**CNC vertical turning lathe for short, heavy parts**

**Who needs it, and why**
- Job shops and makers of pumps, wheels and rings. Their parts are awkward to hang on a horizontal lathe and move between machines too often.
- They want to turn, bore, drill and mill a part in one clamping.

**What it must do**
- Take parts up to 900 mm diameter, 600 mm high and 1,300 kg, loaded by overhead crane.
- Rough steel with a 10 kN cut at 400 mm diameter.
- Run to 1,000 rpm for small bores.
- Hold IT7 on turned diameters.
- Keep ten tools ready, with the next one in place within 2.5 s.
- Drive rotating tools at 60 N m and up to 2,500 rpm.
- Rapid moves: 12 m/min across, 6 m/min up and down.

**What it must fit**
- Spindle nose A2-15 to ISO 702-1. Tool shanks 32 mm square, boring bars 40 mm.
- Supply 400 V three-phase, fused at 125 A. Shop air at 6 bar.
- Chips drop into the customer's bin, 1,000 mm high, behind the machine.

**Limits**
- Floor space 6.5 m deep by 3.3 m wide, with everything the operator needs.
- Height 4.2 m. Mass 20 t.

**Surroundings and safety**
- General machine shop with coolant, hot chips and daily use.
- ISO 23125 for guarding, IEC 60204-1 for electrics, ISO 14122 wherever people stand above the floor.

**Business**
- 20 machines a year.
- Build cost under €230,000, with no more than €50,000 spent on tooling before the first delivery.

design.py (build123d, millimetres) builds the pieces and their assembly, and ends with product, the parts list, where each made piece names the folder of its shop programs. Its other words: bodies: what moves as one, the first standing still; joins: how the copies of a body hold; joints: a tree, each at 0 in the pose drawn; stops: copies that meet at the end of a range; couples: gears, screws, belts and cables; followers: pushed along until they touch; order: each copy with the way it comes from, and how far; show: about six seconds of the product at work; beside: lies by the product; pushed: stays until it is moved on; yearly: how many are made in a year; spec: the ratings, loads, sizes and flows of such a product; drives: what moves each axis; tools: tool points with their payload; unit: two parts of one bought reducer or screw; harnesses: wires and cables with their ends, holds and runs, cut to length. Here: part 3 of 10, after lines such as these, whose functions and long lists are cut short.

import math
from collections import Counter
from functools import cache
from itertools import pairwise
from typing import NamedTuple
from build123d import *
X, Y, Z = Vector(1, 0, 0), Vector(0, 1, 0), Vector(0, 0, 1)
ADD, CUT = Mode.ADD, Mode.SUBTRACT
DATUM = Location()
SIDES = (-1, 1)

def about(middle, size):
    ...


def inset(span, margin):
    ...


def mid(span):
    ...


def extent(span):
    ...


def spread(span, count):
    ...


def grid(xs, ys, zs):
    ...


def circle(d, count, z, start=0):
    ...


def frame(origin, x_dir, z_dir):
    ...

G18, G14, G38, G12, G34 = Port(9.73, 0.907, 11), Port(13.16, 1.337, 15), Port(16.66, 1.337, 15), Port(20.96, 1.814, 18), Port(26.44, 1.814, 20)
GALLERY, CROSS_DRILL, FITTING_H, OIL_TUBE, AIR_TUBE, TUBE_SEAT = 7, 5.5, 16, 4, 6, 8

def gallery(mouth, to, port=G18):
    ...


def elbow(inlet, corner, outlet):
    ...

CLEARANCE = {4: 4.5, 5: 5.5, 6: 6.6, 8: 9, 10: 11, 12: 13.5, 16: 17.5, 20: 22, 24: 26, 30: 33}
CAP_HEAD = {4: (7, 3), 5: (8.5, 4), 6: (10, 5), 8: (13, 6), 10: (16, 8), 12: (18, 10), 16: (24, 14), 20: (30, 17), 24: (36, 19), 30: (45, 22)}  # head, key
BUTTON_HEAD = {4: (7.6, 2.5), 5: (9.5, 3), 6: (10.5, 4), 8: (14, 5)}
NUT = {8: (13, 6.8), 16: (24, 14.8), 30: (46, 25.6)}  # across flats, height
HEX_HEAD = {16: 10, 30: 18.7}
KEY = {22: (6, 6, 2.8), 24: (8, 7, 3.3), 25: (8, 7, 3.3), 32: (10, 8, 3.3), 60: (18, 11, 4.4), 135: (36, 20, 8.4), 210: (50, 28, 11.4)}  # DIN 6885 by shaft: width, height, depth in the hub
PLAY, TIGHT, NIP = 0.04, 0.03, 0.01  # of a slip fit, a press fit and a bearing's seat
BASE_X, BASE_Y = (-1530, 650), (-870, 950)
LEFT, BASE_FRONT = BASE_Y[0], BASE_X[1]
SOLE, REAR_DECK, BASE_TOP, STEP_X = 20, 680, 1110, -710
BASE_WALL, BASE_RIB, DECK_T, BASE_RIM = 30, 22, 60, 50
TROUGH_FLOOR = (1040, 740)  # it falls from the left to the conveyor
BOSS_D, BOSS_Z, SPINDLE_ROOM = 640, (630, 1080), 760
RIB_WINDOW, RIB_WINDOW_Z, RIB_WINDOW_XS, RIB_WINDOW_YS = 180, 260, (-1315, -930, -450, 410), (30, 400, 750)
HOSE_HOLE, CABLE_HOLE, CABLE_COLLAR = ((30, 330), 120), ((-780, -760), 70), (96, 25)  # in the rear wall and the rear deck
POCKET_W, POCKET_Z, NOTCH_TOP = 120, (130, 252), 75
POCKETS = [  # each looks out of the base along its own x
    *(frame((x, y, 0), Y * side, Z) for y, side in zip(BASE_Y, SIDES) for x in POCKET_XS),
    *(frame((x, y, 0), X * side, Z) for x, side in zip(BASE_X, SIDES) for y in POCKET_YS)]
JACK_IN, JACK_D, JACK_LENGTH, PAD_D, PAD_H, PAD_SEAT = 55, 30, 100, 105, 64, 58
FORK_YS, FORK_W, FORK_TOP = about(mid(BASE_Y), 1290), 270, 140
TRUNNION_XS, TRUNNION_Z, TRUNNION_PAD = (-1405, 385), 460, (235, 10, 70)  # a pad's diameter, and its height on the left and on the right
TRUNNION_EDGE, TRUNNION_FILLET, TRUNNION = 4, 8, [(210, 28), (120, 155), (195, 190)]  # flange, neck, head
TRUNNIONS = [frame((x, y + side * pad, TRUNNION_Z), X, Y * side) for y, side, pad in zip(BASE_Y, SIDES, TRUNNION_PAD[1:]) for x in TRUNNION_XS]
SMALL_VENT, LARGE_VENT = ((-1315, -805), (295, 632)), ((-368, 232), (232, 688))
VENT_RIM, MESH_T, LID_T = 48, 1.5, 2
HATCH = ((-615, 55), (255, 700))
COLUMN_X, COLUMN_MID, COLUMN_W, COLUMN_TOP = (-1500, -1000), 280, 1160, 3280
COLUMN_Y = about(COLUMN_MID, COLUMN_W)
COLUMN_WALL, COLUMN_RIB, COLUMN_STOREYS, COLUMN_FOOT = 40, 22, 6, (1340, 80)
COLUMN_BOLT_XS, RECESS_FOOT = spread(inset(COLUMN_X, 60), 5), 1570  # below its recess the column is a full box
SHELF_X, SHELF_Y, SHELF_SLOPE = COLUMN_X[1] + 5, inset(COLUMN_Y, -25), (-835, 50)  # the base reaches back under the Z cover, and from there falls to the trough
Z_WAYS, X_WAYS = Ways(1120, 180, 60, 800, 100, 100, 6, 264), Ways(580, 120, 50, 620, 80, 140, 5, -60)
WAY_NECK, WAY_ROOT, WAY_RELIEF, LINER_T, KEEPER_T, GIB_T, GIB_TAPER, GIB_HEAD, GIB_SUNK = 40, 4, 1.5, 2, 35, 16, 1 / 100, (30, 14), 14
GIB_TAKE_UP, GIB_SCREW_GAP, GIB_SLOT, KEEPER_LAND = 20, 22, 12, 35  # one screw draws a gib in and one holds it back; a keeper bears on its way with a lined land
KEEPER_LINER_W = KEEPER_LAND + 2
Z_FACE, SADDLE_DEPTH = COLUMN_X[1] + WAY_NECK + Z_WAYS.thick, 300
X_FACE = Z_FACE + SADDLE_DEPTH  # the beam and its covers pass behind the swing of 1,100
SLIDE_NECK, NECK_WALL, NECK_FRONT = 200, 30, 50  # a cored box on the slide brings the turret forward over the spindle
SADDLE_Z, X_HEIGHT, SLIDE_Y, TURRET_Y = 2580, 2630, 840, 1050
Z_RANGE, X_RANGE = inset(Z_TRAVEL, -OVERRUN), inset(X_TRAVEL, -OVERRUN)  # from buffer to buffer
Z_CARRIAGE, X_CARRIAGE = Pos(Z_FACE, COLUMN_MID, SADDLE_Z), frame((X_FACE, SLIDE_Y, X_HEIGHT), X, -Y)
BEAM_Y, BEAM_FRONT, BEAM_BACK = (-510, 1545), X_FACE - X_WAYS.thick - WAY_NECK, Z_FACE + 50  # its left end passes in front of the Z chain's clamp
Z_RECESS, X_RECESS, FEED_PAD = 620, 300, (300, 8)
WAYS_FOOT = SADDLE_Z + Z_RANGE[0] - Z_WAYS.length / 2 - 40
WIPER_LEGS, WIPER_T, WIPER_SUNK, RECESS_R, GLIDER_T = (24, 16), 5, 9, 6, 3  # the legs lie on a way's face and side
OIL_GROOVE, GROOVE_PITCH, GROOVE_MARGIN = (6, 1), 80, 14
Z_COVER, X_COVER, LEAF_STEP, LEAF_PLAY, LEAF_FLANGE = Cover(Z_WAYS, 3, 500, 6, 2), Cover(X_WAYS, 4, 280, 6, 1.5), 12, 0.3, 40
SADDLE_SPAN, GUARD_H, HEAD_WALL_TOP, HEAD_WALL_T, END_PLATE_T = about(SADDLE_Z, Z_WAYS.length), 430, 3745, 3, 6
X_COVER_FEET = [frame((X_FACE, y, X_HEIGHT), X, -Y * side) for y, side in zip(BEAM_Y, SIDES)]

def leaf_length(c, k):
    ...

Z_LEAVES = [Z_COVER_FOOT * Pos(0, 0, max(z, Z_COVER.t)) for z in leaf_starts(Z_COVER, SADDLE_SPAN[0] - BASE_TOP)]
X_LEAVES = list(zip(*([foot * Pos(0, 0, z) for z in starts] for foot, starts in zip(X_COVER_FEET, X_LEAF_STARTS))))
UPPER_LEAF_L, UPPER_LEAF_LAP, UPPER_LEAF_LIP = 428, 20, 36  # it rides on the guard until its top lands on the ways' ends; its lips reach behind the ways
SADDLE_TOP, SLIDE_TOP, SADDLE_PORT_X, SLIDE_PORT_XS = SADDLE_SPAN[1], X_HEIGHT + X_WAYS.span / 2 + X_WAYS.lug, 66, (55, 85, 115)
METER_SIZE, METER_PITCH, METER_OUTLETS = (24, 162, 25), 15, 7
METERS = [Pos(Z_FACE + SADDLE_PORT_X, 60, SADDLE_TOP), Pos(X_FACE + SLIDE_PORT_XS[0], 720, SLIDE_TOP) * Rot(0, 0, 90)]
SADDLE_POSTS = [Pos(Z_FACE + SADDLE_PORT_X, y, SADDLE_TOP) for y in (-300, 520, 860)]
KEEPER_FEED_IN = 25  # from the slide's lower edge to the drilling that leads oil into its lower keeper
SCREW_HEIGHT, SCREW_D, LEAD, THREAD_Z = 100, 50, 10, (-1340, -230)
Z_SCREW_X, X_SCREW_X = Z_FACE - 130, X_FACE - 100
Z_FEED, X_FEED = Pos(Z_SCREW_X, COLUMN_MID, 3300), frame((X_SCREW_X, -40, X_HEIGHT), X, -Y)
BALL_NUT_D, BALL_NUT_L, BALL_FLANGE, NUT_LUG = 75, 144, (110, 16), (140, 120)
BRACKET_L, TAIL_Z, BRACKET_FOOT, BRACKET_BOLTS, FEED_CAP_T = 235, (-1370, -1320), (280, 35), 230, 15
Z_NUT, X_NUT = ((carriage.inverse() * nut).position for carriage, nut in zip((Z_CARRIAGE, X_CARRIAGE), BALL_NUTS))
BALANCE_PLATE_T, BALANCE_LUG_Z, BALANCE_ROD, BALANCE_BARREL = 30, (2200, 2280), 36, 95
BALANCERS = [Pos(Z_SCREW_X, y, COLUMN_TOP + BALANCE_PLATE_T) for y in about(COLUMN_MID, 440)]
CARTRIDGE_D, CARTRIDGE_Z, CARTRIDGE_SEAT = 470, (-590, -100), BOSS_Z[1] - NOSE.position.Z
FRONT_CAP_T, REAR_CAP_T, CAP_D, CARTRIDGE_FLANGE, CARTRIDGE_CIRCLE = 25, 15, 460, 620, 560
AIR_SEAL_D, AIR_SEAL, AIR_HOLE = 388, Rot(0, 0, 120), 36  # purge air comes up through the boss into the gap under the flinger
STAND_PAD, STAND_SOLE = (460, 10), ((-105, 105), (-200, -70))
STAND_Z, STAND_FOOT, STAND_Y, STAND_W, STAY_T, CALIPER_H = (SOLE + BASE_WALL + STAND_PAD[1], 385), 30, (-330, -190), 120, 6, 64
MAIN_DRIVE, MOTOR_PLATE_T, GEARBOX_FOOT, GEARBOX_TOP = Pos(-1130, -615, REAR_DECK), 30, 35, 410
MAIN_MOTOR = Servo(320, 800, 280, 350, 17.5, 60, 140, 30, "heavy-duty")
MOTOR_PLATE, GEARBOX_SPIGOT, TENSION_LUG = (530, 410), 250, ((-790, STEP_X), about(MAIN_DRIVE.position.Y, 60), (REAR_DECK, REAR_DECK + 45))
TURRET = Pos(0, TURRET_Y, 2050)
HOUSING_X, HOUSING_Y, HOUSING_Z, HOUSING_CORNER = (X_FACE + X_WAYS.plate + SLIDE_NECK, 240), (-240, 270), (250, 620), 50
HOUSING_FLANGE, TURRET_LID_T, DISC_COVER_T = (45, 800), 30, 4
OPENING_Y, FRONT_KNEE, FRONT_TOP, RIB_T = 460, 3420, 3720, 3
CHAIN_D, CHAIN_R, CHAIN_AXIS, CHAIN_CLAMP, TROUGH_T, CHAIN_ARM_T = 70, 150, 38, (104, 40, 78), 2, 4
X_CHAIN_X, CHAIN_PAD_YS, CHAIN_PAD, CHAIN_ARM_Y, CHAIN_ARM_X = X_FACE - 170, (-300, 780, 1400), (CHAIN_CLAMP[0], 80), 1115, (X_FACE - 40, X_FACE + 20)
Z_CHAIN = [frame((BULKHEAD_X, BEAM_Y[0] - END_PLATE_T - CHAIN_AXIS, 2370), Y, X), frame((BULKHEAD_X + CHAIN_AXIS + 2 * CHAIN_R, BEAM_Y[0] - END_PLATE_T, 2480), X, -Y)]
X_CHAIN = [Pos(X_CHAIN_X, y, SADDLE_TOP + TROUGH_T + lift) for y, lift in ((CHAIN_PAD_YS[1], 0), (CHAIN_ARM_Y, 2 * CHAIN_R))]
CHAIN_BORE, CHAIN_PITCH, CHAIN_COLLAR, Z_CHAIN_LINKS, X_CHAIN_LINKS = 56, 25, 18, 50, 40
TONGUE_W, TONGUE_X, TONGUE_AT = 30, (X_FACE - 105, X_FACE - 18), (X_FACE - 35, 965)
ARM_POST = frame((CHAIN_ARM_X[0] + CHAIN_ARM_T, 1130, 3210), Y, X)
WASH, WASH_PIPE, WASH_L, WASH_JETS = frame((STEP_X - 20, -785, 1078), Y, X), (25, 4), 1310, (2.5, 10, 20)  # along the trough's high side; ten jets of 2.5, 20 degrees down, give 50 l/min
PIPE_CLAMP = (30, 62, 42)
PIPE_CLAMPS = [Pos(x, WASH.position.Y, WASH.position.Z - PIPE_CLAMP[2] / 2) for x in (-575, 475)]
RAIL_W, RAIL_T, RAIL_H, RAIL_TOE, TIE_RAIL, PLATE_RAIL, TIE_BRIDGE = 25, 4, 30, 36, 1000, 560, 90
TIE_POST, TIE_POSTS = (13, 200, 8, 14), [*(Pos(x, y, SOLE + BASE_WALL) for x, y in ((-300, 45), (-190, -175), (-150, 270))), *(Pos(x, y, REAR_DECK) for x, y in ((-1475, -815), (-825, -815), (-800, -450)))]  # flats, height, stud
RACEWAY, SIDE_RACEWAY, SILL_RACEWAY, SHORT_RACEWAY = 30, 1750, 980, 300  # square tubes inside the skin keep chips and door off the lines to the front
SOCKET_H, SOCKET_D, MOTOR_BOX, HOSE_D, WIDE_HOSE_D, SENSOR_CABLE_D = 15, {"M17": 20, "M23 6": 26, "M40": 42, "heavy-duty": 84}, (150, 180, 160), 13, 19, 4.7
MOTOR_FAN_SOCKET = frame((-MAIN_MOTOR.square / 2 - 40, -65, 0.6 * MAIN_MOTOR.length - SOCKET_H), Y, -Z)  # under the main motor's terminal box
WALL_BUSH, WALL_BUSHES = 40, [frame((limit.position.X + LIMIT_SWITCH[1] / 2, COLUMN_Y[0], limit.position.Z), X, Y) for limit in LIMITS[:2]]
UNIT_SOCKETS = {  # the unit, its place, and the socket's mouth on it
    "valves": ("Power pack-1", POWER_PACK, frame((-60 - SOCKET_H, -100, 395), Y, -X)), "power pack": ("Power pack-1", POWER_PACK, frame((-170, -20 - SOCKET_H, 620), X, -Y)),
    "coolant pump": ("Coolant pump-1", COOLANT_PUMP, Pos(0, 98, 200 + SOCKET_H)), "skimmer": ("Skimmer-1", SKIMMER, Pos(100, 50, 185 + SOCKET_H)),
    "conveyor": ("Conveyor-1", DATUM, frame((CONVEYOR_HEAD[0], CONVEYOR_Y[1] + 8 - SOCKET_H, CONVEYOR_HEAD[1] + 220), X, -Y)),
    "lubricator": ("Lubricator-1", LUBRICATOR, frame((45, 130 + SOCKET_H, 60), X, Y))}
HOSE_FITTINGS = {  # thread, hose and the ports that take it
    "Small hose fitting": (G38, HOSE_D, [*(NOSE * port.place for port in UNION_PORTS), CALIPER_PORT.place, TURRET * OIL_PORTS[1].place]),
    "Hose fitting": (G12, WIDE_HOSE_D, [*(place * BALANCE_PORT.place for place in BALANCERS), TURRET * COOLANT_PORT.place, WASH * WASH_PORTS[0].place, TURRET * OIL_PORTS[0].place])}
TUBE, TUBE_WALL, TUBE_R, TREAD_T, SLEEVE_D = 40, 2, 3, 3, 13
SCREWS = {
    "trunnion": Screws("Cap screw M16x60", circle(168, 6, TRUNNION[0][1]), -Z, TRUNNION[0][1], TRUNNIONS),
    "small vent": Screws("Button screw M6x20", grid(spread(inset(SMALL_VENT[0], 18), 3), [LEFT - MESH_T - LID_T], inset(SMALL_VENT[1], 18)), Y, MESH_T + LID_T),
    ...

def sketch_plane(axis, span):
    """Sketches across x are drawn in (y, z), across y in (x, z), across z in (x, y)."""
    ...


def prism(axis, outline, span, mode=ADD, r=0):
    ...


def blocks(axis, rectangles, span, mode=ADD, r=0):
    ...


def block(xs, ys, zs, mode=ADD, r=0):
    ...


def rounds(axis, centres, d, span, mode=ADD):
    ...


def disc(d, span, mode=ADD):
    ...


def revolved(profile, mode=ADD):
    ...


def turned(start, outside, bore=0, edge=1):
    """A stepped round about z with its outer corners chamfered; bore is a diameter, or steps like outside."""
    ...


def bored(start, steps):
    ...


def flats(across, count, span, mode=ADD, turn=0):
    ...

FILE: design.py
def octagon(xs, ys, corner):
    (x0, x1), (y0, y1) = xs, ys
    return [(x0 + corner, y0), (x1 - corner, y0), (x1, y0 + corner), (x1, y1 - corner), (x1 - corner, y1), (x0 + corner, y1), (x0, y1 - corner), (x0, y0 + corner)]


def key(d, span, mode=ADD):
    """A round-ended parallel key on the +x side of a shaft, or its seat."""
    width, height, in_hub = KEY[d]
    top = d / 2 + in_hub - 0.3
    with BuildSketch(Plane.YZ.offset(top - height)) as section:
        with Locations((0, mid(span))):
            SlotOverall(extent(span), width, rotation=90)
    extrude(section.sketch, height, mode=mode)


def square_key(d, span, mode=ADD, r=0):
    """A square-ended parallel key on the +x side of a shaft, or its seat with corners of radius r."""
    width, height, in_hub = KEY[d]
    top = d / 2 + in_hub - 0.3
    blocks("x", [(about(0, width), span)], (top - height, top), mode, r)


def keyway(d, span):
    width, _, in_hub = KEY[d]
    block((0, d / 2 + in_hub), about(0, width), span, CUT)


def blind_keyway_size(d):
    """Reach, width and corner radius: the round corners lie beyond the key."""
    width, _, in_hub = KEY[d]
    return (0, d / 2 + in_hub + width / 5), about(0, width), width / 5


def keyed_socket(d, span):
    *sides, r = blind_keyway_size(d)
    disc(d, span, CUT)
    block(*sides, span, CUT, r)


def holes(places, d, start, end):
    with Locations(*(place * Pos(0, 0, -(start + end) / 2) for place in places)):
        Cylinder(d / 2, end - start, mode=CUT)


def drill(place=DATUM, clear=(), tap=()):
    """Clearance and tapped holes for the named sets of SCREWS, in a piece that stands at place. A dowel slips in the first and is tight in the second."""
    for name in (*clear, *tap):
        s = SCREWS[name]
        seats, dowel = [place.inverse() * p for p in s.places], s.kind.startswith("Dowel")
        if name in tap:
            holes(seats, s.d - NIP if dowel else s.d, s.grip, s.length + s.d / 2)
        else:
            holes(seats, s.d + NIP if dowel else CLEARANCE[s.d], 0, s.grip)
            if s.sunk:
                holes(seats, CAP_HEAD[s.d][0] + 2, -s.sunk, 0)


def eye_holes(d, points, way=-Z):
    """Tapped, for eye bolts."""
    holes([Plane(p, z_dir=-way).location for p in points], d, 0, 2.25 * d)


def passages(drillings):
    for hole in drillings:
        holes([hole.place], hole.d, 0, hole.depth)
        if hole.port:
            holes([hole.place], hole.port.d, 0, hole.port.depth)


def groove(plane, course):
    """An oil groove along course, cut into the plane from the side of its normal."""
    width, depth = OIL_GROOVE
    with BuildSketch(plane) as section:
        for a, b in pairwise(map(Vector, course)):
            SlotCenterPoint((a + b) / 2, b, width)
    extrude(section.sketch, -depth, mode=CUT)


def bays(span, ribs, wall, rib):
    """The rooms between a casting's two walls and its ribs."""
    faces = [span[0] + wall, *(face for at in ribs for face in about(at, rib)), span[1] - wall]
    return list(zip(faces[::2], faces[1::2]))


# ---- Sheet metal. Sizes run to the sharp corners of the face that is drawn; the inside radius is one thickness, unless r gives another.

def setback(angle, t, r):
    return (r + t if angle > 0 else r) * math.tan(math.radians(abs(angle)) / 2)


def strip(plane, legs, t, width, r=None):
    """Sheet that leaves the plane's origin along x, its metal toward y: legs of (angle turned, length), each a bend and a flat."""
    at, way, r = Vector(), X, r or t
    with BuildSketch(plane) as section:
        with BuildLine():
            Line(at, at + Y * t)
            for (angle, length), (coming, _) in pairwise([*legs, (0, 0)]):
                side = Z.cross(way)
                if angle:
                    centre = at + side * (r + t if angle > 0 else -r)
                    for start in (at, at + side * t):
                        ThreePointArc(*(centre + (start - centre).rotate(Axis.Z, angle * k / 2) for k in range(3)))
                    at, way = centre + (at - centre).rotate(Axis.Z, angle), way.rotate(Axis.Z, angle)
                flat = way * (length - setback(angle, t, r) - setback(coming, t, r))
                for start in (at, at + Z.cross(way) * t):
                    Line(start, start + flat)
                at += flat
            Line(at, at + Z.cross(way) * t)
        make_face()
    extrude(section.sketch, width.length, width.normalized())


def point(axis, level, u, v):
    return Vector({"x": (level, u, v), "y": (u, level, v), "z": (u, v, level)}[axis])


def folded(axis, path, t, span, r=None):
    """Sheet with parallel bends; the metal lies to the left of path."""
    runs = [Vector(b) - Vector(a) for a, b in pairwise(path)]
    turns = [0, *(math.degrees(math.atan2(a.cross(b).Z, a.dot(b))) for a, b in pairwise(runs))]
    plane = sketch_plane(axis, span)
    start = Plane(plane.from_local_coords(path[0]), point(axis, 0, runs[0].X, runs[0].Y), plane.z_dir)
    strip(start, [(turn, run.length) for turn, run in zip(turns, runs)], t, plane.z_dir * abs(extent(span)), r)


def panel(axis, level, inward, outline, t, folds, trims={}):
    """Sheet with its outer face at level. folds gives an edge's number a depth folded square and inward, or legs; trims shorten a flange at its two ends."""
    legs = {k: fold if isinstance(fold, list) else [(90, fold)] for k, fold in folds.items()}
    corners = [Vector(p) for p in outline]
    ways = [(b - a).normalized() for a, b in pairwise(corners + corners[:1])]
    backs = [setback(legs[k][0][0], t, t) if k in legs else 0 for k in range(len(corners))]
    corners = [p + (ways[k] * backs[k - 1] - ways[k - 1] * backs[k]) / ways[k - 1].cross(ways[k]).Z for k, p in enumerate(corners)]
    prism(axis, corners, (level, level + inward * t))
    for k in legs:
        first, last = trims.get(k, (0, 0))
        a, b = (point(axis, level, p.X, p.Y) for p in (corners[k] + ways[k] * first, corners[(k + 1) % len(corners)] - ways[k] * last))
        out = point(axis, 0, ways[k].Y, -ways[k].X)
        strip(Plane(a, out, out.cross(point(axis, inward, 0, 0))), legs[k], t, b - a)


def rectangle(us, vs):
    """Anticlockwise; its edges are 0 below, 1 at the high u, 2 above, 3 at the low u."""
    return [(us[0], vs[0]), (us[1], vs[0]), (us[1], vs[1]), (us[0], vs[1])]


def tray(axis, level, inward, us, vs, t, fold):
    panel(axis, level, inward, rectangle(us, vs), t, dict.fromkeys(range(4), fold))


# ---- Standard parts

@cache
def make_screw(style, d, length):
    with BuildPart() as screw:
        if style == "Cap":
            head, socket = CAP_HEAD[d]
            top = d
            turned(-length, [(d, 0), (head, top)], edge=0)
        elif style == "Button":
            head, socket = BUTTON_HEAD[d]
            top = 0.55 * d
            with BuildSketch(Plane.XZ):
                with BuildLine():
                    Polyline((0.35 * d, top), (0, top), (0, -length), (d / 2, -length), (d / 2, 0), (head / 2, 0))
                    RadiusArc((0.35 * d, top), (head / 2, 0), 0.8 * d)
                make_face()
            revolve(axis=Axis.Z)
        elif style == "Hex":
            top, socket = HEX_HEAD[d], 0
            disc(d, (-length, 0))
            flats(NUT[d][0], 6, (0, top))
        else:
            top, socket = 0, d / 2
            disc(d, (-length, 0))
        if socket:
            flats(socket, 6, (top - 0.4 * d, top), CUT)
    return screw.part


@cache
def make_nut(d):
    across, height = NUT[d]
    with BuildPart() as nut:
        flats(across, 6, (0, height))
        disc(d, (0, height), CUT)
    return nut.part


def make_ring(bore, outside, height, edge=0.5):
    with BuildPart() as ring:
        turned(0, [(outside, height)], bore, edge)
    return ring.part


def raceway(bore, outside, width, shoulder, play):
    """The steps of a bearing ring's face: two shoulders, and the balls or rollers as one band between them."""
    land, track = (bore + share * (outside - bore) for share in (shoulder, 0.32))
    return [(land, 0.2 * width - play), (track + 2 * play, 0.8 * width + play), (land, width)]


def make_inner_ring(bore, outside, width):
    with BuildPart() as ring:
        turned(0, raceway(bore, outside, width, 0.26, 0), bore, 0)
    return ring.part


def make_outer_ring(bore, outside, width):
    with BuildPart() as ring:
        turned(0, [(outside, width)], raceway(bore, outside, width, 0.27, 0.02), 0)
    return ring.part


def make_locknut(thread, outside, height):
    with BuildPart() as nut:
        turned(0, [(outside, height)], thread)
        with PolarLocations(outside / 2, 4):
            Box((outside - thread) / 4, outside / 12, 2 * height, mode=CUT)
    return nut.part


def make_key(d, span):
    with BuildPart() as piece:
        key(d, span)
    return piece.part


def make_fitting(port, tube):
    """A straight push-in or compression fitting: its hexagon seats on z = 0."""
    with BuildPart() as fitting:
        turned(3 - port.depth, [(port.d, 0), (tube + 6, FITTING_H)], edge=0.5)
        flats(round(port.d) + 3, 6, (0, 6))
        bored(-port.depth, [(0.6 * tube, TUBE_SEAT), (tube, FITTING_H)])
    return fitting.part


def make_grease_nipple():
    with BuildPart() as nipple:  # DIN 71412 A
        turned(-5.5, [(G18.d, 0), (5, 7), (6.5, 10.5)], edge=0.8)
        flats(11, 6, (0, 3))
        disc(2, (-5.5, 10.5), CUT)
    return nipple.part


def make_port_plug(port=G18):
    with BuildPart() as plug:
        disc(port.d, (2.5 - port.depth, -0.5))
        flats(round(port.d / 2), 6, (-4.5, -0.5), CUT)
    return plug.part


def make_barrel_switch(length, collar=0):
    """An inductive switch M12 x 1 with an M12 socket: it senses toward -z from z = 0. A pressure-proof one seals with a collar at this height."""
    with BuildPart() as switch:
        turned(0, [(12, length - 10), (10.5, length)], edge=0.5)
        if collar:
            flats(17, 6, (collar, collar + 8))
    return switch.part


def motor_sockets(m):
    """The mouths of the power and the encoder socket."""
    if m.axial:
        return [Pos(0, y, m.length + SOCKET_H) for y in about(0, 44)]
    power, encoder = (frame((-width / 2 - SOCKET_H, 0, share * m.length), Y, -X) for width, share in ((m.square, 0.75), (0.7 * m.square, 0.92)))
    return [frame((-m.square / 2 - MOTOR_BOX[0] + 50, 0, 0.6 * m.length - SOCKET_H), Y, -Z) if m is MAIN_MOTOR else power, encoder]


def bosses(places, d, span):
    with Locations(*(place * Pos(0, 0, mid(span)) for place in places)):
        Cylinder(d / 2, extent(span))


def unit_sockets(unit):
    bosses([socket for on, _, socket in UNIT_SOCKETS.values() if on == unit], SOCKET_D["M17"], (-SOCKET_H - 3, 0))


def make_motor_case(m):
    square = about(0, m.square)
    corner = m.square - (m.circle / 2 - m.hole) * math.sqrt(2)
    with BuildPart() as case:
        block(square, square, (0, m.flange), r=10)
        prism("z", octagon(square, square, corner), (m.flange, 0.85 * m.length))
        turned(0.8 * m.length, [(0.7 * m.square, m.length)], edge=8)
        disc(m.spigot - PLAY, (-3, 0))
        if m is MAIN_MOTOR:
            block((-m.square / 2 - MOTOR_BOX[0], 0), about(0, MOTOR_BOX[1]), (0.6 * m.length, 0.6 * m.length + MOTOR_BOX[2]), r=10)
            bosses([MOTOR_FAN_SOCKET], SOCKET_D["M17"], (-SOCKET_H - 3, 0))
        for place, plug in zip(motor_sockets(m), (m.plug, "M17")):
            bosses([place], SOCKET_D[plug], (-SOCKET_H - 3, 0))
        bored(-3, [(m.shaft + 0.1, 0.15 * m.length - 0.1), (m.square / 2 + 1, 0.7 * m.length + 0.1)])
        rounds("z", [p[:2] for p in circle(m.circle, 4, 0, 45)], m.hole, (0, m.flange), CUT)
    return case.part


def make_motor_shaft(m, keyed=True):
    with BuildPart() as shaft:
        turned(-m.reach, [(m.shaft, 0.15 * m.length), (m.square / 2, 0.7 * m.length)])
        if keyed:
            key(m.shaft, (4 - m.reach, -14))
    return shaft.part


def placed(piece, places):
    return [place * piece for place in places]


def screws(kind):
    return [place * make_screw(kind.split()[0], s.d, s.length) for s in SCREWS.values() if s.kind == kind for place in s.places]


def dowels(kind):
    return [place * Pos(0, 0, -s.length) * make_ring(0, s.d, s.length, s.d / 10) for s in SCREWS.values() if s.kind == kind for place in s.places]


def nuts(d):
    return [place * Pos(0, 0, -s.grip - NUT[d][1]) * make_nut(d) for s in SCREWS.values() if s.nut and s.d == d for place in s.places]


# ---- Base

def make_levelling_pocket():
    """The room that a jack screw, its spanner and its pad take in the base."""
    with BuildPart() as room:
        blocks("x", [(about(0, POCKET_W), POCKET_Z), (about(0, POCKET_W), (0, NOTCH_TOP))], (-2 * JACK_IN, 0), r=12)
        rounds("z", [(-JACK_IN, 0)], JACK_D, (NOTCH_TOP, POCKET_Z[0]))
    return room.part

def make_base():
    floor, front_x = SOLE + BASE_WALL, (STEP_X, BASE_FRONT)
    trough_x, trough_y = (STEP_X + BASE_WALL, BASE_FRONT - BASE_RIM), (LEFT + BASE_RIM, BASE_Y[1])
    slope = list(zip(trough_y, TROUGH_FLOOR))
    rear_rooms = [(xs, ys) for xs in bays((BASE_X[0], STEP_X), [MAIN_DRIVE.position.X], BASE_WALL, BASE_RIB) for ys in bays(BASE_Y, [COLUMN_Y[0], COLUMN_MID], BASE_WALL, BASE_RIB)]
    front_rooms = [(xs, ys) for xs in bays(trough_x, about(0, 440), 0, BASE_RIB) for ys in bays((trough_y[0], BASE_Y[1] - BASE_WALL), [-220, 220, 580], 0, BASE_RIB)]
    motor, (crest, fall), ceiling = tuple(MAIN_DRIVE.position)[:2], SHELF_SLOPE, BASE_TOP - BASE_WALL
    with BuildPart() as base:
        block(BASE_X, BASE_Y, (SOLE, REAR_DECK))
        block(front_x, BASE_Y, (REAR_DECK, BASE_TOP))
        fillet(base.edges().filter_by(Axis.Z).group_by(Axis.X)[-1], 25)
        blocks("z", rear_rooms, (floor, REAR_DECK - DECK_T), CUT, 25)
        blocks("z", front_rooms, (floor, BASE_TOP), CUT, 25)
        core_holes = [(inset(xs, 90), inset(ys, 110)) for xs, ys in rear_rooms + front_rooms if not xs[0] < 0 < xs[1] or ys[0] > 0]
        blocks("z", core_holes, (SOLE, floor), CUT, 40)
        rounds("x", [(y, RIB_WINDOW_Z) for y in RIB_WINDOW_YS], RIB_WINDOW, inset(BASE_X, 200), CUT)
        rounds("y", [(x, RIB_WINDOW_Z) for x in RIB_WINDOW_XS], RIB_WINDOW, inset(BASE_Y, 200), CUT)
        rounds("x", HOSE_HOLE[:1], HOSE_HOLE[1], (BASE_X[0], BASE_X[0] + BASE_WALL), CUT)
        rounds("z", CABLE_HOLE[:1], CABLE_COLLAR[0], (REAR_DECK, REAR_DECK + CABLE_COLLAR[1]))
        rounds("z", CABLE_HOLE[:1], CABLE_HOLE[1], (REAR_DECK - DECK_T, REAR_DECK + CABLE_COLLAR[1]), CUT)
        block(*TENSION_LUG)
        # chip trough, open to the right
        prism("x", [*slope, (trough_y[1], BASE_TOP), (trough_y[0], BASE_TOP)], trough_x, CUT)
        prism("x", [*slope, *((y, z - BASE_WALL) for y, z in slope[::-1])], trough_x)
        for x, y, z in (clamp.position for clamp in PIPE_CLAMPS):
            block(about(x, PIPE_CLAMP[0] + 6), (trough_y[0], y + PIPE_CLAMP[1] / 2 + 3), (TROUGH_FLOOR[0] - 20, z))
        holes([WASH], WASH_PIPE[0] + 1, -20 - BASE_WALL, 0)
        # cored shelf between trough and column
        block((SHELF_X, STEP_X), SHELF_Y, (REAR_DECK, BASE_TOP))
        prism("y", [(crest, BASE_TOP), (trough_x[0], BASE_TOP - fall), (trough_x[0], BASE_TOP)], COLUMN_Y, CUT)
        prism("y", [(SHELF_X + BASE_WALL, REAR_DECK), (STEP_X, REAR_DECK), (STEP_X, ceiling - fall), (crest, ceiling), (SHELF_X + BASE_WALL, ceiling)], inset(SHELF_Y, BASE_WALL), CUT, 20)
        rounds("z", [(mid((SHELF_X, STEP_X)), y) for y in about(COLUMN_MID, COLUMN_W / 2)], RIB_WINDOW, (REAR_DECK - DECK_T, REAR_DECK), CUT)
        # spindle boss, the room under it, and the belts' tunnel
        disc(BOSS_D, BOSS_Z)
        bored(floor, [(SPINDLE_ROOM, BOSS_Z[0]), (CARTRIDGE_D, BOSS_Z[1])])
        holes([AIR_SEAL * Pos(CARTRIDGE_CIRCLE / 2, 0, BOSS_Z[1])], AIR_HOLE, 0, extent(BOSS_Z))
        disc(STAND_PAD[0], (floor, STAND_Z[0]))
        disc(100, (SOLE, STAND_Z[0]), CUT)
        with BuildSketch(Plane.XY.offset(380)):
            SlotCenterPoint((motor[0] / 2, motor[1] / 2), motor, 400)
            SlotCenterPoint((motor[0] / 3, motor[1] / 3), (0, 0), 540)
        extrude(amount=REAR_DECK - DECK_T - 380, mode=CUT)
        rounds("z", [motor], 300, (REAR_DECK - DECK_T, REAR_DECK), CUT)
        # trunnion pads, levelling pockets, fork notches, vents and hatch
        with Locations(*TRUNNIONS):
            Cylinder(TRUNNION_PAD[0] / 2, 75, align=(Align.CENTER, Align.CENTER, Align.MAX))
        holes(TRUNNIONS[len(TRUNNION_XS):], 110, 0, TRUNNION_PAD[2])  # the tall pads are cored
        with Locations(*(pocket * Pos(0, 0, SOLE) for pocket in POCKETS)):
            Box(2 * JACK_IN + BASE_RIB, POCKET_W + 2 * BASE_RIB, POCKET_Z[1] + BASE_RIB - SOLE, align=(Align.MAX, Align.CENTER, Align.MIN))
        with Locations(*POCKETS):
            add(make_levelling_pocket(), mode=CUT)
        for x in BASE_X:
            blocks("x", [(about(y, FORK_W), (0, FORK_TOP)) for y in FORK_YS], about(x, 400), CUT, 15)
        for vent, depth in ((SMALL_VENT, 100), (LARGE_VENT, 560)):
            blocks("y", [[inset(span, VENT_RIM) for span in vent]], (LEFT, LEFT + depth), CUT, 15)
        blocks("x", [[inset(span, VENT_RIM) for span in HATCH]], (BASE_FRONT - 120, BASE_FRONT), CUT, 30)
        holes(TIE_POSTS, TIE_POST[2], 0, BASE_WALL)
        holes(SCREWS["leak-oil pot"].places, SCREWS["leak-oil pot"].d, 0, BASE_WALL + SOLE)
        drill(tap=["trunnion", "small vent", "large vent", "hatch", "column", "column dowel", "earth", "motor plate", "brake stand", "bottom leaf", "bulkhead floor",
                   "left skirt", "sill", "right skirt", "apron", "chute", "chip tank", "cartridge", "tie to base", "pipe clamp"])
    return base.part


def make_levelling_pad():
    with BuildPart() as pad:
        revolved([(0, 0), (PAD_D / 2, 0), (PAD_D / 2, PAD_H - 24), (JACK_D, PAD_H), (0, PAD_H)])
        disc(JACK_D + 0.5, (PAD_SEAT, PAD_H), CUT)
    return pad.part


def make_trunnion():
    with BuildPart() as trunnion:
        turned(0, TRUNNION, edge=TRUNNION_EDGE)
        fillet([e for e in trunnion.edges().filter_by(GeomType.CIRCLE) if abs(2 * e.radius - TRUNNION[1][0]) < 0.1], TRUNNION_FILLET)
        drill(TRUNNIONS[0], clear=["trunnion"])
    return trunnion.part


def make_vent_frame(vent, name):
    with BuildPart() as rim:
        blocks("y", [vent], (LEFT - MESH_T - LID_T, LEFT - MESH_T), r=4)
        blocks("y", [[inset(span, VENT_RIM) for span in vent]], (LEFT - MESH_T - LID_T, LEFT), CUT, 4)
        holes(TRUNNIONS, TRUNNION_PAD[0] + 4, 0, TRUNNION_PAD[1])
        drill(clear=[name])
    return rim.part


def make_vent_mesh(vent, name):
    with BuildPart() as mesh:
        blocks("y", [[inset(span, 4) for span in vent]], (LEFT - MESH_T, LEFT))
        holes(TRUNNIONS, TRUNNION_PAD[0] + 4, 0, TRUNNION_PAD[1])
        drill(clear=[name])
    return mesh.part


def make_front_hatch():
    with BuildPart() as hatch:
        blocks("x", [HATCH], (BASE_FRONT, BASE_FRONT + LID_T), r=15)
        with BuildSketch(Plane.YZ.offset(BASE_FRONT)):
            with Locations(tuple(map(mid, HATCH))):
                SlotOverall(105, 34)
        extrude(amount=LID_T, mode=CUT)
        drill(clear=["hatch"])
    return hatch.part


# ---- Column, saddle and slide

def way_relief(w):
    """The centre of the groove in which the grinding wheel runs out."""
    return PLAY - w.thick - WAY_RELIEF / 3, w.span / 2 - WAY_NECK + WAY_RELIEF / 3


def make_way_pair(w, span):
    """Two cast-in box ways, undercut on their outer sides for the keepers."""
    outer, inner, neck, root = w.span / 2, w.span / 2 - w.width, w.span / 2 - WAY_NECK, -w.thick - WAY_NECK
    with BuildPart() as ways:
        with BuildSketch(Plane.XY.offset(span[0])) as section:
            Polygon((root - 1, inner - 2 * WAY_ROOT), (root, inner - 2 * WAY_ROOT), (root, inner), (0, inner), (0, outer), (PLAY - w.thick, outer), (PLAY - w.thick, neck),
                    (root, neck), (root, outer), (root - 1, outer), align=None)
            fillet(section.vertices().sort_by_distance((root, neck))[0], WAY_ROOT)
            fillet(section.vertices().sort_by_distance((root, inner))[0], WAY_ROOT)
            with Locations(way_relief(w)):
                Circle(WAY_RELIEF, mode=CUT)
        extrude(amount=extent(span))
        mirror(about=Plane.XZ)
    return ways.part


def gib_back(w, z):
    return -w.span / 2 - GIB_T - (z + w.length / 2) * GIB_TAPER


def way_channel(w, along):
    return [*((gib_back(w, z), z) for z in along), *((w.span / 2 + LINER_T, z) for z in along[::-1])]


def end_recesses(w):
    """The rooms in a carriage's ends for the wipers and for the gib's head with its take-up."""
    end, back = w.length / 2, -w.thick - 2 * RECESS_R
    return [*(((back, WIPER_LEGS[0] + 2), about(0, w.span + 2 * WIPER_LEGS[1] + 4), zs) for zs in ((end - WIPER_SUNK, end), (-end, WIPER_SUNK - end))),
            ((back, LINER_T), (gib_back(w, end) - GIB_HEAD[0] - 2, -w.span / 2), (end - GIB_SUNK - GIB_HEAD[1] - GIB_TAKE_UP, end))]


def saddle_oil_ways():
    """In the carriage's frame, from left to right: gib, face liner, ball nut, face liner, side liner."""
    w, top = Z_WAYS, Z_WAYS.length / 2
    faces = [elbow((SADDLE_PORT_X, y, top), (SADDLE_PORT_X, y, w.feed), (LINER_T, y, w.feed)) for y in about(0, w.span - w.width)]
    sides = [[gallery((-w.thick / 2, side * (w.span / 2 + w.lug), w.feed), (-w.thick / 2, side * w.span / 2, w.feed))] for side in SIDES]
    level = Z_NUT.Z - NUT_LUG[1] / 2
    return [sides[0], faces[0], elbow((SADDLE_PORT_X, 0, top), (SADDLE_PORT_X, 0, level), (Z_NUT.X - NUT_LUG[0] / 2, 0, level)), faces[1], sides[1]]


def slide_oil_ways():
    """In the carriage's frame: side liner, both face liners, ball nut, and the gib with the lower keeper."""
    w, top, level = X_WAYS, X_WAYS.span / 2 + X_WAYS.lug, X_NUT.Z - NUT_LUG[1] / 2
    front, low = SLIDE_PORT_XS[2], KEEPER_FEED_IN - top
    faces = [elbow((x, top, w.feed), (x, y, w.feed), (LINER_T, y, w.feed)) for x, y in zip(SLIDE_PORT_XS, about(0, w.width - w.span))]
    down, across = elbow((front, top, w.feed), (front, low, w.feed), (-w.thick, low, w.feed))
    return [[gallery((-w.thick / 2, top, w.feed), (-w.thick / 2, w.span / 2, w.feed))], *faces,
            elbow((front, top, level), (front, 0, level), (X_NUT.X - NUT_LUG[0] / 2, 0, level)),
            [down, gallery((-w.thick / 2, -top, w.feed), (-w.thick / 2, -w.span / 2, w.feed)), across]]


def keeper_oil_way(w, side, z):
    """In from a keeper's outer edge and up through its liner."""
    x, land = -w.thick - KEEPER_T / 2, side * (w.span - KEEPER_LAND) / 2
    return elbow((x, side * (w.span / 2 + w.lug), z), (x, land, z), (-w.thick - LINER_T, land, z))


def piped_oil_ways():
    """Each has an outlet of a metering block to itself."""
    return [*((Z_CARRIAGE, way) for way in (*saddle_oil_ways(), *(keeper_oil_way(Z_WAYS, side, Z_WAYS.feed) for side in SIDES))),
            *((X_CARRIAGE, way) for way in (*slide_oil_ways(), keeper_oil_way(X_WAYS, 1, X_WAYS.feed)))]


def way_plugs():
    """Each keeper's spare port, the lower X keeper's other port, and the drilling to the X gib."""
    spares = [place * keeper_oil_way(w, side, -w.feed)[0].place for w, place in ((Z_WAYS, Z_CARRIAGE), (X_WAYS, X_CARRIAGE)) for side in SIDES]
    return [*spares, X_CARRIAGE * keeper_oil_way(X_WAYS, -1, X_WAYS.feed)[0].place, X_CARRIAGE * slide_oil_ways()[-1][1].place]


def oil_ports():
    return [place * way[0].place for place, way in piped_oil_ways()]


def gib_thread(name, place=DATUM):
    """Deep enough for the whole take-up."""
    s = SCREWS[name]
    holes([place.inverse() * seat for seat in s.places], s.d, s.grip, s.length + GIB_TAKE_UP + s.d / 2)


def make_carriage(w, nut, oil_ways):
    """The part of a saddle or slide that embraces its ways, with the lug for the ball nut that sits at nut."""
    along, half = about(0, w.length), w.span / 2 + w.lug
    lug_z = (nut.Z - NUT_LUG[1], nut.Z)
    with BuildPart() as carriage:
        block((-w.thick, w.plate), (-half, half), along)
        prism("x", way_channel(w, along), (-w.thick, LINER_T), CUT)
        for room in end_recesses(w):
            block(*room, CUT, RECESS_R)
        cored = [(ys, zs) for ys in bays(about(0, w.span - w.width), [0], w.width / 2, NUT_LUG[0]) for zs in bays(along, [0], 110, 40)]
        blocks("x", cored, (LINER_T, w.plate / 2), CUT, 25)
        block((nut.X - NUT_LUG[0] / 2, LINER_T), about(0, NUT_LUG[0]), lug_z)
        rounds("z", [(nut.X, 0)], BALL_NUT_D, lug_z, CUT)
        for way in oil_ways:
            passages(way)
    return carriage.part


def make_column():
    height, wall = (REAR_DECK, COLUMN_TOP), COLUMN_WALL
    (rear, front), recess = inset(COLUMN_X, wall), Z_SCREW_X - SCREW_HEIGHT - FEED_PAD[1]
    room = [(rear, COLUMN_RIB / 2), (recess - wall, COLUMN_RIB / 2), (recess - wall, Z_RECESS / 2 + wall), (front, Z_RECESS / 2 + wall), (front, COLUMN_W / 2 - wall), (rear, COLUMN_W / 2 - wall)]
    full_room = rectangle((rear, front), (COLUMN_RIB / 2, COLUMN_W / 2 - wall))
    storeys = bays(height, spread(height, COLUMN_STOREYS + 1)[1:-1], 40, COLUMN_RIB)
    core_ys = about(COLUMN_MID, COLUMN_W / 2 - 80)
    with BuildPart() as column:
        block(COLUMN_X, COLUMN_Y, height, r=15)
        block(COLUMN_X, about(COLUMN_MID, COLUMN_FOOT[0]), (REAR_DECK, REAR_DECK + COLUMN_FOOT[1]), r=15)
        block((recess, Z_FACE), about(COLUMN_MID, Z_RECESS), (RECESS_FOOT, COLUMN_TOP), CUT, 15)
        for side in SIDES:
            for storey in storeys:
                prism("z", [(x, COLUMN_MID + side * y) for x, y in (room if storey[1] > RECESS_FOOT else full_room)], storey, CUT, 20)
        rounds("z", [(mid((rear, recess - wall)), y) for y in core_ys], 220, (REAR_DECK, storeys[-1][0]), CUT)
        rounds("x", [(y, mid(storey)) for y in core_ys for storey in storeys], 220, (COLUMN_X[0], rear), CUT)
        block((recess, recess + FEED_PAD[1]), about(COLUMN_MID, FEED_PAD[0]), (Z_FEED.position.Z + TAIL_Z[0] - 10, COLUMN_TOP))
        holes(WALL_BUSHES, WALL_BUSH, (Z_RECESS - COLUMN_W) / 2 - 20, 0)
        add(Z_CARRIAGE * make_way_pair(Z_WAYS, (WAYS_FOOT - SADDLE_Z, COLUMN_TOP - SADDLE_Z)))
        drill(clear=["column", "column dowel"], tap=["drive bracket", "drive dowel", "tail bracket", "tail dowel", "limit switch", "balance plate", "head wall",
                                                     "left bulkhead", "right bulkhead", "arm to column", "lubricator", "tie rail", "tie bridge"])
    return column.part


def make_saddle():
    back, beam_z = Z_FACE + LINER_T, about(X_HEIGHT, X_WAYS.span)
    rods = [(Z_SCREW_X, b.position.Y) for b in BALANCERS]
    wing = about(COLUMN_MID, Z_WAYS.span + 2 * Z_WAYS.lug)
    with BuildPart() as saddle:
        add(Z_CARRIAGE * make_carriage(Z_WAYS, Z_NUT, saddle_oil_ways()))
        block((Z_FACE + Z_WAYS.plate, BEAM_FRONT), BEAM_Y, beam_z)
        block((BEAM_BACK, BEAM_FRONT), (BEAM_Y[0], wing[0]), beam_z)
        block((back, BEAM_FRONT), (wing[1], BEAM_Y[1]), beam_z)
        blocks("x", [(inset((wing[1], BEAM_Y[1]), 70), zs) for zs in bays(beam_z, [X_HEIGHT], 45, 40)], (back, back + 45), CUT, 25)
        blocks("y", [((X_SCREW_X - SCREW_HEIGHT, X_FACE), about(X_HEIGHT, X_RECESS))], BEAM_Y, CUT, WAY_ROOT)
        add(X_CARRIAGE * make_way_pair(X_WAYS, inset((-X_RANGE[1], -X_RANGE[0]), -X_WAYS.length / 2 - 40)))
        blocks("z", [((x - 45, back), about(y, 90)) for x, y in rods], BALANCE_LUG_Z)
        rounds("z", rods, CLEARANCE[30], BALANCE_LUG_Z, CUT)
        blocks("z", [(about(X_CHAIN_X, CHAIN_PAD[0]), about(y, CHAIN_PAD[1])) for y in CHAIN_PAD_YS], (beam_z[1], SADDLE_TOP))
        eye_holes(24, grid([BEAM_FRONT - 60], (-100, 1000), beam_z[1:]))
        gib_thread("Z gib")
        holes(SADDLE_POSTS, TIE_POST[2], 0, TIE_POST[3] + 4)
        drill(tap=["Z keeper", "Z wiper", "ball nut", "drive bracket", "drive dowel", "tail bracket", "tail dowel", "limit switch", "end plate", "top leaf", "saddle guard",
                   "metering block", "saddle clamp", "chain trough", "tie rail"])
    return saddle.part


def make_slide():
    neck_x = (X_WAYS.plate, X_WAYS.plate + SLIDE_NECK)
    neck_y, neck_z = [TURRET.position.Z + z - X_HEIGHT for z in (HOUSING_Z[0], HOUSING_FLANGE[1])], about(SLIDE_Y - TURRET_Y, X_WAYS.length)
    room_x, rooms = (neck_x[0], neck_x[1] - NECK_FRONT), bays(neck_z, [mid(neck_z)], NECK_WALL, NECK_WALL)
    with BuildPart() as slide:
        add(make_carriage(X_WAYS, X_NUT, slide_oil_ways()))
        wing = (neck_z[0], -X_WAYS.length / 2)  # it carries the neck, and the right cover closes behind it
        block((X_WAYS.plate / 2, X_WAYS.plate), about(0, X_WAYS.span + 2 * X_WAYS.lug), wing)
        blocks("x", [(neck_y, neck_z)], neck_x, r=15)
        blocks("x", [(inset(neck_y, NECK_WALL), zs) for zs in rooms], room_x, CUT, 25)
        blocks("y", [(inset(room_x, 30), inset(zs, 55)) for zs in rooms], (neck_y[0], neck_y[0] + NECK_WALL), CUT, 25)  # core holes, which drain it
        eye_holes(16, grid([X_WAYS.plate - 30], [SLIDE_TOP - X_HEIGHT], (-280, 240)), -Y)
        gib_thread("X gib", X_CARRIAGE)
        drill(X_CARRIAGE, tap=["X keeper", "X wiper", "ball nut", "turret", "turret dowel", "slide leaf", "metering block", "chain arm"])
    return slide.part


def keeper_rebate(w):
    return (-w.thick - LINER_T, -w.thick), (w.span / 2 - KEEPER_LAND, w.span / 2 + 1), about(0, w.length)


def make_keeper(w, place, name):
    """It fits either side of its carriage, so it has two oil ways."""
    edge = w.span / 2 + w.lug
    with BuildPart() as keeper:
        block((-w.thick - KEEPER_T, -w.thick), (w.span / 2 - KEEPER_LAND, edge), about(0, w.length))
        chamfer(keeper.edges().filter_by(Axis.Z), 1)
        block(*keeper_rebate(w), CUT)
        for z in about(0, 2 * w.feed):
            passages(keeper_oil_way(w, 1, z))
            if w is X_WAYS:
                rounds("x", [(edge - KEEPER_FEED_IN, z)], CROSS_DRILL, (-w.thick - KEEPER_T / 2, -w.thick), CUT)
        drill(place, clear=[name])
    return keeper.part


def oil_course(w, width):
    """The (across, along) corners of a zigzag groove that crosses its feed hole."""
    reach = w.length / 2 - WIPER_SUNK - GROOVE_MARGIN
    corners = [((-1) ** k * (width / 2 - GROOVE_MARGIN), w.feed + (k + 0.5) * GROOVE_PITCH) for k in range(-w.length // GROOVE_PITCH, w.length // GROOVE_PITCH)]
    return [(across, along) for across, along in corners if abs(along) < reach]


def gib_outline(w):
    face, top, tip = -w.span / 2 - PLAY, w.length / 2 - GIB_SUNK, WIPER_SUNK + GIB_TAKE_UP + 2 - w.length / 2
    seat, head = top - GIB_HEAD[1], gib_back(w, w.length / 2) - GIB_HEAD[0]
    return [(face, tip), (face, top), (head, top), (head, seat), (gib_back(w, seat), seat), (gib_back(w, tip), tip)]


def make_gib(w, place, name):
    outline = gib_outline(w)
    with BuildPart() as gib:
        prism("x", outline, (1 - w.thick, 0))
        groove(Plane((-w.thick / 2, outline[0][0], 0), -X, Y), oil_course(w, w.thick))
        rounds("y", [(-w.thick / 2, w.feed)], CROSS_DRILL, (outline[2][0], outline[0][0]), CUT)
        with BuildSketch(Plane.XZ.offset(-gib_back(w, w.feed) - OIL_GROOVE[1])):  # the oil finds the hole however far the gib is taken up
            SlotCenterPoint((-w.thick / 2, w.feed + GIB_TAKE_UP / 2), (-w.thick / 2, w.feed), GIB_SLOT)
        extrude(amount=2 * OIL_GROOVE[1], mode=CUT)
        drill(place, clear=[name], tap=[f"{name} stop"])
    return gib.part


def make_liner(w, width):
    with BuildPart() as liner:
        block((0, LINER_T), about(0, width - 4), about(0, w.length - 2 * WIPER_SUNK))
        groove(Plane((0, 0, 0), -Y, -X), oil_course(w, width))
        rounds("x", [(0, w.feed)], CROSS_DRILL, (0, LINER_T), CUT)
    return liner.part


def face_liners(w, place):
    return placed(make_liner(w, w.width), [place * Pos(0, y, 0) for y in about(0, w.span - w.width)])


def side_liner(w, place):
    return place * Pos(-w.thick / 2, w.span / 2, 0) * Rot(0, 0, 90) * make_liner(w, w.thick)


def make_keeper_liner(w):
    return make_liner(w, KEEPER_LINER_W)


def keeper_liners(w, place):
    return placed(make_keeper_liner(w), [place * Pos(-w.thick, y, 0) * Rot(0, 0, 180) for y in about(0, KEEPER_LAND - w.span)])


def wiper_places(w, place):
    return [place * Pos(0, 0, z) * Rot(turn, 0, 0) for z in about(0, w.length - 2 * WIPER_SUNK + WIPER_T)[::-1] for turn in (0, 180)]


def make_wiper(w, place, name):
    (face, side), edge = WIPER_LEGS, w.span / 2
    with BuildPart() as wiper:
        prism("z", [(0, edge - w.width), (face, edge - w.width), (face, edge + side), (2 - w.thick, edge + side), (2 - w.thick, edge), (0, edge)], about(0, WIPER_T))
        drill(wiper_places(w, place)[0], clear=[name])
    return wiper.part


def meter_ports():
    """Inlet, outlets, and the way on to the next block."""
    return [(0, y) for y in spread(about(0, (METER_OUTLETS + 1) * METER_PITCH), METER_OUTLETS + 2)]


def make_metering_block():
    """Seven piston metering valves on a bar; the main line passes through it."""
    width, length, height = METER_SIZE
    with BuildPart() as meter:
        block(about(0, width), about(0, length), (0, 10))
        block(about(0, width), about(0, length - 26), (10, height))
        rounds("z", meter_ports(), 11, (height, height + FITTING_H))
        rounds("z", meter_ports()[1:-1], OIL_TUBE, (height + TUBE_SEAT, height + FITTING_H), CUT)
        drill(METERS[0], clear=["metering block"])
    return meter.part


def make_chain_clamp():
    width, length, height = CHAIN_CLAMP
    with BuildPart() as clamp:
        block(about(0, width), about(0, length), (0, height), r=4)
        rounds("y", [(0, CHAIN_AXIS)], CHAIN_D, about(0, length), CUT)
        drill(Z_CHAIN[0], clear=["chain clamp"])
    return clamp.part


def make_energy_chain(ends, toward, links):
    """A U from the fixed clamp to the moving one; the neck of each link lies in the collar of the next."""
    plane = Plane(ends[0], toward, toward.cross(ends[1] - ends[0]))
    offset, neck = plane.to_local_coords(ends[1]).X, (CHAIN_PITCH - CHAIN_COLLAR) / 2
    leg = (links * CHAIN_PITCH - math.pi * CHAIN_R + offset) / 2
    with BuildPart() as collar:
        disc(CHAIN_D, about(0, CHAIN_COLLAR))
        disc(CHAIN_BORE + 4, about(0, CHAIN_COLLAR), CUT)
    with BuildPart() as chain:
        with BuildLine(plane) as way:
            Line((neck, 0), (leg, 0))
            ThreePointArc((leg, 0), (leg + CHAIN_R, CHAIN_R), (leg, 2 * CHAIN_R))
            Line((leg, 2 * CHAIN_R), (offset + neck, 2 * CHAIN_R))
        path = way.wire()
        with BuildSketch(Plane(ends[0] + toward * neck, z_dir=toward)):
            Circle(mid((CHAIN_D, CHAIN_BORE)) / 2)
            Circle(CHAIN_BORE / 2, mode=CUT)
        sweep(path=path)
        with Locations(*(Plane(path @ at, plane.z_dir, path % at) for at in spread(inset((0, 1), CHAIN_COLLAR / 2 / path.length), links))):
            add(collar.part)
    return chain.part


def make_chain_trough():
    back, front = about(X_CHAIN_X, CHAIN_CLAMP[0] + 4 * TROUGH_T)
    with BuildPart() as trough:
        folded("y", [(back, SADDLE_TOP + 30), (back, SADDLE_TOP), (front, SADDLE_TOP), (front, SADDLE_TOP + 30)], TROUGH_T, inset(CHAIN_PAD_YS[1:], -25))
        holes([X_CHAIN[0] * Pos(x, y, 0) for x, y, _ in SCREWS["saddle clamp"].seats], CLEARANCE[6], 0, TROUGH_T)
        drill(clear=["chain trough"])
    return trough.part


def make_chain_arm():
    (web, toe), top = CHAIN_ARM_X, X_CHAIN[1].position.Z - CHAIN_ARM_T
    (heel, tip), (outer, inner) = TONGUE_X, about(TONGUE_AT[1], TONGUE_W)
    tongue = [(heel, CHAIN_ARM_Y), (heel, outer), (tip, outer), (tip, inner), (heel + TONGUE_W, inner), (heel + TONGUE_W, CHAIN_ARM_Y)]
    with BuildPart() as arm:
        folded("y", [(X_CHAIN_X - CHAIN_CLAMP[0] / 2 - 5, top), (web, top), (web, SLIDE_TOP), (toe, SLIDE_TOP)], CHAIN_ARM_T, about(CHAIN_ARM_Y, 64))
        prism("z", tongue, (top, top + CHAIN_ARM_T), r=6)
        holes([ARM_POST], TIE_POST[2], 0, CHAIN_ARM_T)
        drill(clear=["chain arm"], tap=["saddle clamp"])
    return arm.part


def make_tie_rail(length):
    """A bar that stands off its face, for cable ties to go round."""
    near, far = about(0, length)
    with BuildPart() as rail:
        folded("x", [(near - RAIL_TOE, 0), (near, 0), (near, RAIL_H), (far, RAIL_H), (far, 0), (far + RAIL_TOE, 0)], RAIL_T, about(0, RAIL_W))
        rounds("z", [(0, y) for y in about(0, length + RAIL_TOE + 2 * RAIL_T)], CLEARANCE[6], (0, RAIL_T), CUT)
    return rail.part


def make_tie_post():
    across, height, d, length = TIE_POST
    with BuildPart() as post:
        flats(across, 6, (0, height))
        turned(-length, [(d, 1)])
    return post.part


def make_raceway(length):
    sides = about(0, RACEWAY)
    with BuildPart() as tube:
        block(sides, sides, (0, length), r=TUBE_R)
        block(*2 * [inset(sides, TUBE_WALL)], (0, length), CUT, TUBE_R - TUBE_WALL)
    return tube.part


def make_hose_fitting(port, hose):
    with BuildPart() as fitting:
        turned(3 - port.depth, [(port.d, 0), (hose + 2, FITTING_H)], edge=0.5)
        flats(round(port.d) + 3, 6, (0, 6))
        disc(max(GALLERY, hose / 2), (-port.depth, FITTING_H), CUT)
    return fitting.part


def hose_fittings(name):
    port, hose, places = HOSE_FITTINGS[name]
    return placed(make_hose_fitting(port, hose), places)


def leaf_half_width(c, k):
    return c.ways.span / 2 + 20 + k * (c.t + LEAF_PLAY)


def leaf_depth(c, k):
    return (k + 1) * LEAF_STEP + c.ways.thick + 25 + k * (c.t + LEAF_PLAY)


def make_leaf(c, k, foot=False, tabs=False):
    """Leaf k hooks round the one before it; its lip is caught by the wiper of the one after it, and the last is screwed to the carriage."""
    face, half, last = (k + 1) * LEAF_STEP, leaf_half_width(c, k), k == c.leaves - 1
    folds = dict.fromkeys((1, 3), [(90, leaf_depth(c, k)), (90, 14)])
    if k:
        folds[0] = LEAF_STEP - c.t - LEAF_PLAY
    if foot:
        folds[0] = [(-90, LEAF_FLANGE)]
    elif tabs:
        folds[2] = LEAF_STEP - c.t - LEAF_PLAY
    else:
        folds[2] = [(-90, LEAF_FLANGE if last else LEAF_STEP - 2 * c.t - LEAF_PLAY)]
    with BuildPart() as leaf:
        panel("x", face, -1, rectangle((-half, half), (0, leaf_length(c, k))), c.t, folds, {1: (0, -c.t), 3: (-c.t, 0)} if tabs else {})
        for side in SIDES if tabs else ():
            strip(Plane((face - 16, side * half, leaf_length(c, k) - c.t), Z, X * side), [(-90, c.ways.span / 2 + c.ways.lug - half)], c.t, -X * 74)
        if foot:
            drill(Z_LEAVES[0], clear=["bottom leaf"])
        elif last:
            drill(X_LEAVES[-1][0] if tabs else Z_LEAVES[-1], clear=["slide leaf" if tabs else "top leaf"])
    return leaf.part


def make_upper_leaf():
    c = Z_COVER
    face, half = 2 * LEAF_STEP, leaf_half_width(c, 1)
    side = [(90, leaf_depth(c, 1)), (90, UPPER_LEAF_LIP)]
    with BuildPart() as leaf:
        panel("x", face, -1, rectangle((-half, half), (0, UPPER_LEAF_L)), c.t, {0: LEAF_STEP - c.t - LEAF_PLAY, 1: side, 2: face + UPPER_LEAF_LAP, 3: side})
    return leaf.part


def leaf_wall_span(k):
    end = leaf_length(X_COVER, k) - X_COVER.t
    return end - RIB_T, end


def make_leaf_wall(k):
    """The rear wall on which a free leaf of the X covers rides along the ways."""
    c, w = X_COVER, X_WAYS
    back = -w.thick - 20
    with BuildPart() as wall:
        block((back, (k + 1) * LEAF_STEP - c.t), about(0, 2 * (leaf_half_width(c, k) - c.t)), leaf_wall_span(k), r=2 * c.t)
        blocks("z", [(inset((-w.thick, 0), -GLIDER_T), about(0, w.span + 2 * GLIDER_T)), ((back, 0), about(0, w.span - 30))], leaf_wall_span(k), CUT)
    return wall.part


def make_glider():
    """It lines a leaf wall's cut-out round the edge of a way, and its rim lies on the wall's inner face."""
    xs, ys = (-X_WAYS.thick, 0), (X_WAYS.span / 2 - 15, X_WAYS.span / 2)
    with BuildPart() as glider:
        for rim, span in ((GLIDER_T, (0, RIB_T)), (2 * GLIDER_T, (-2, 0))):
            block(inset(xs, -rim), (ys[0], ys[1] + rim), span)
        block(inset(xs, -0.1), (ys[0], ys[1] + 0.1), (-2, RIB_T), CUT)
    return glider.part


def glider_places():
    return [leaf * Pos(-X_WAYS.thick / 2, 0, leaf_wall_span(k)[0]) * Rot(0, 0, turn) * Pos(X_WAYS.thick / 2, 0, 0) for k in (1, 2) for leaf in X_LEAVES[k] for turn in (0, 180)]

def make_end_plate():
    with BuildPart() as plate:
        block((BEAM_BACK - X_FACE, (X_COVER.leaves + 0.5) * LEAF_STEP), about(0, X_WAYS.span + 70), (-END_PLATE_T, 0), r=10)
        drill(X_COVER_FEET[0], clear=["end plate"])
    return plate.part
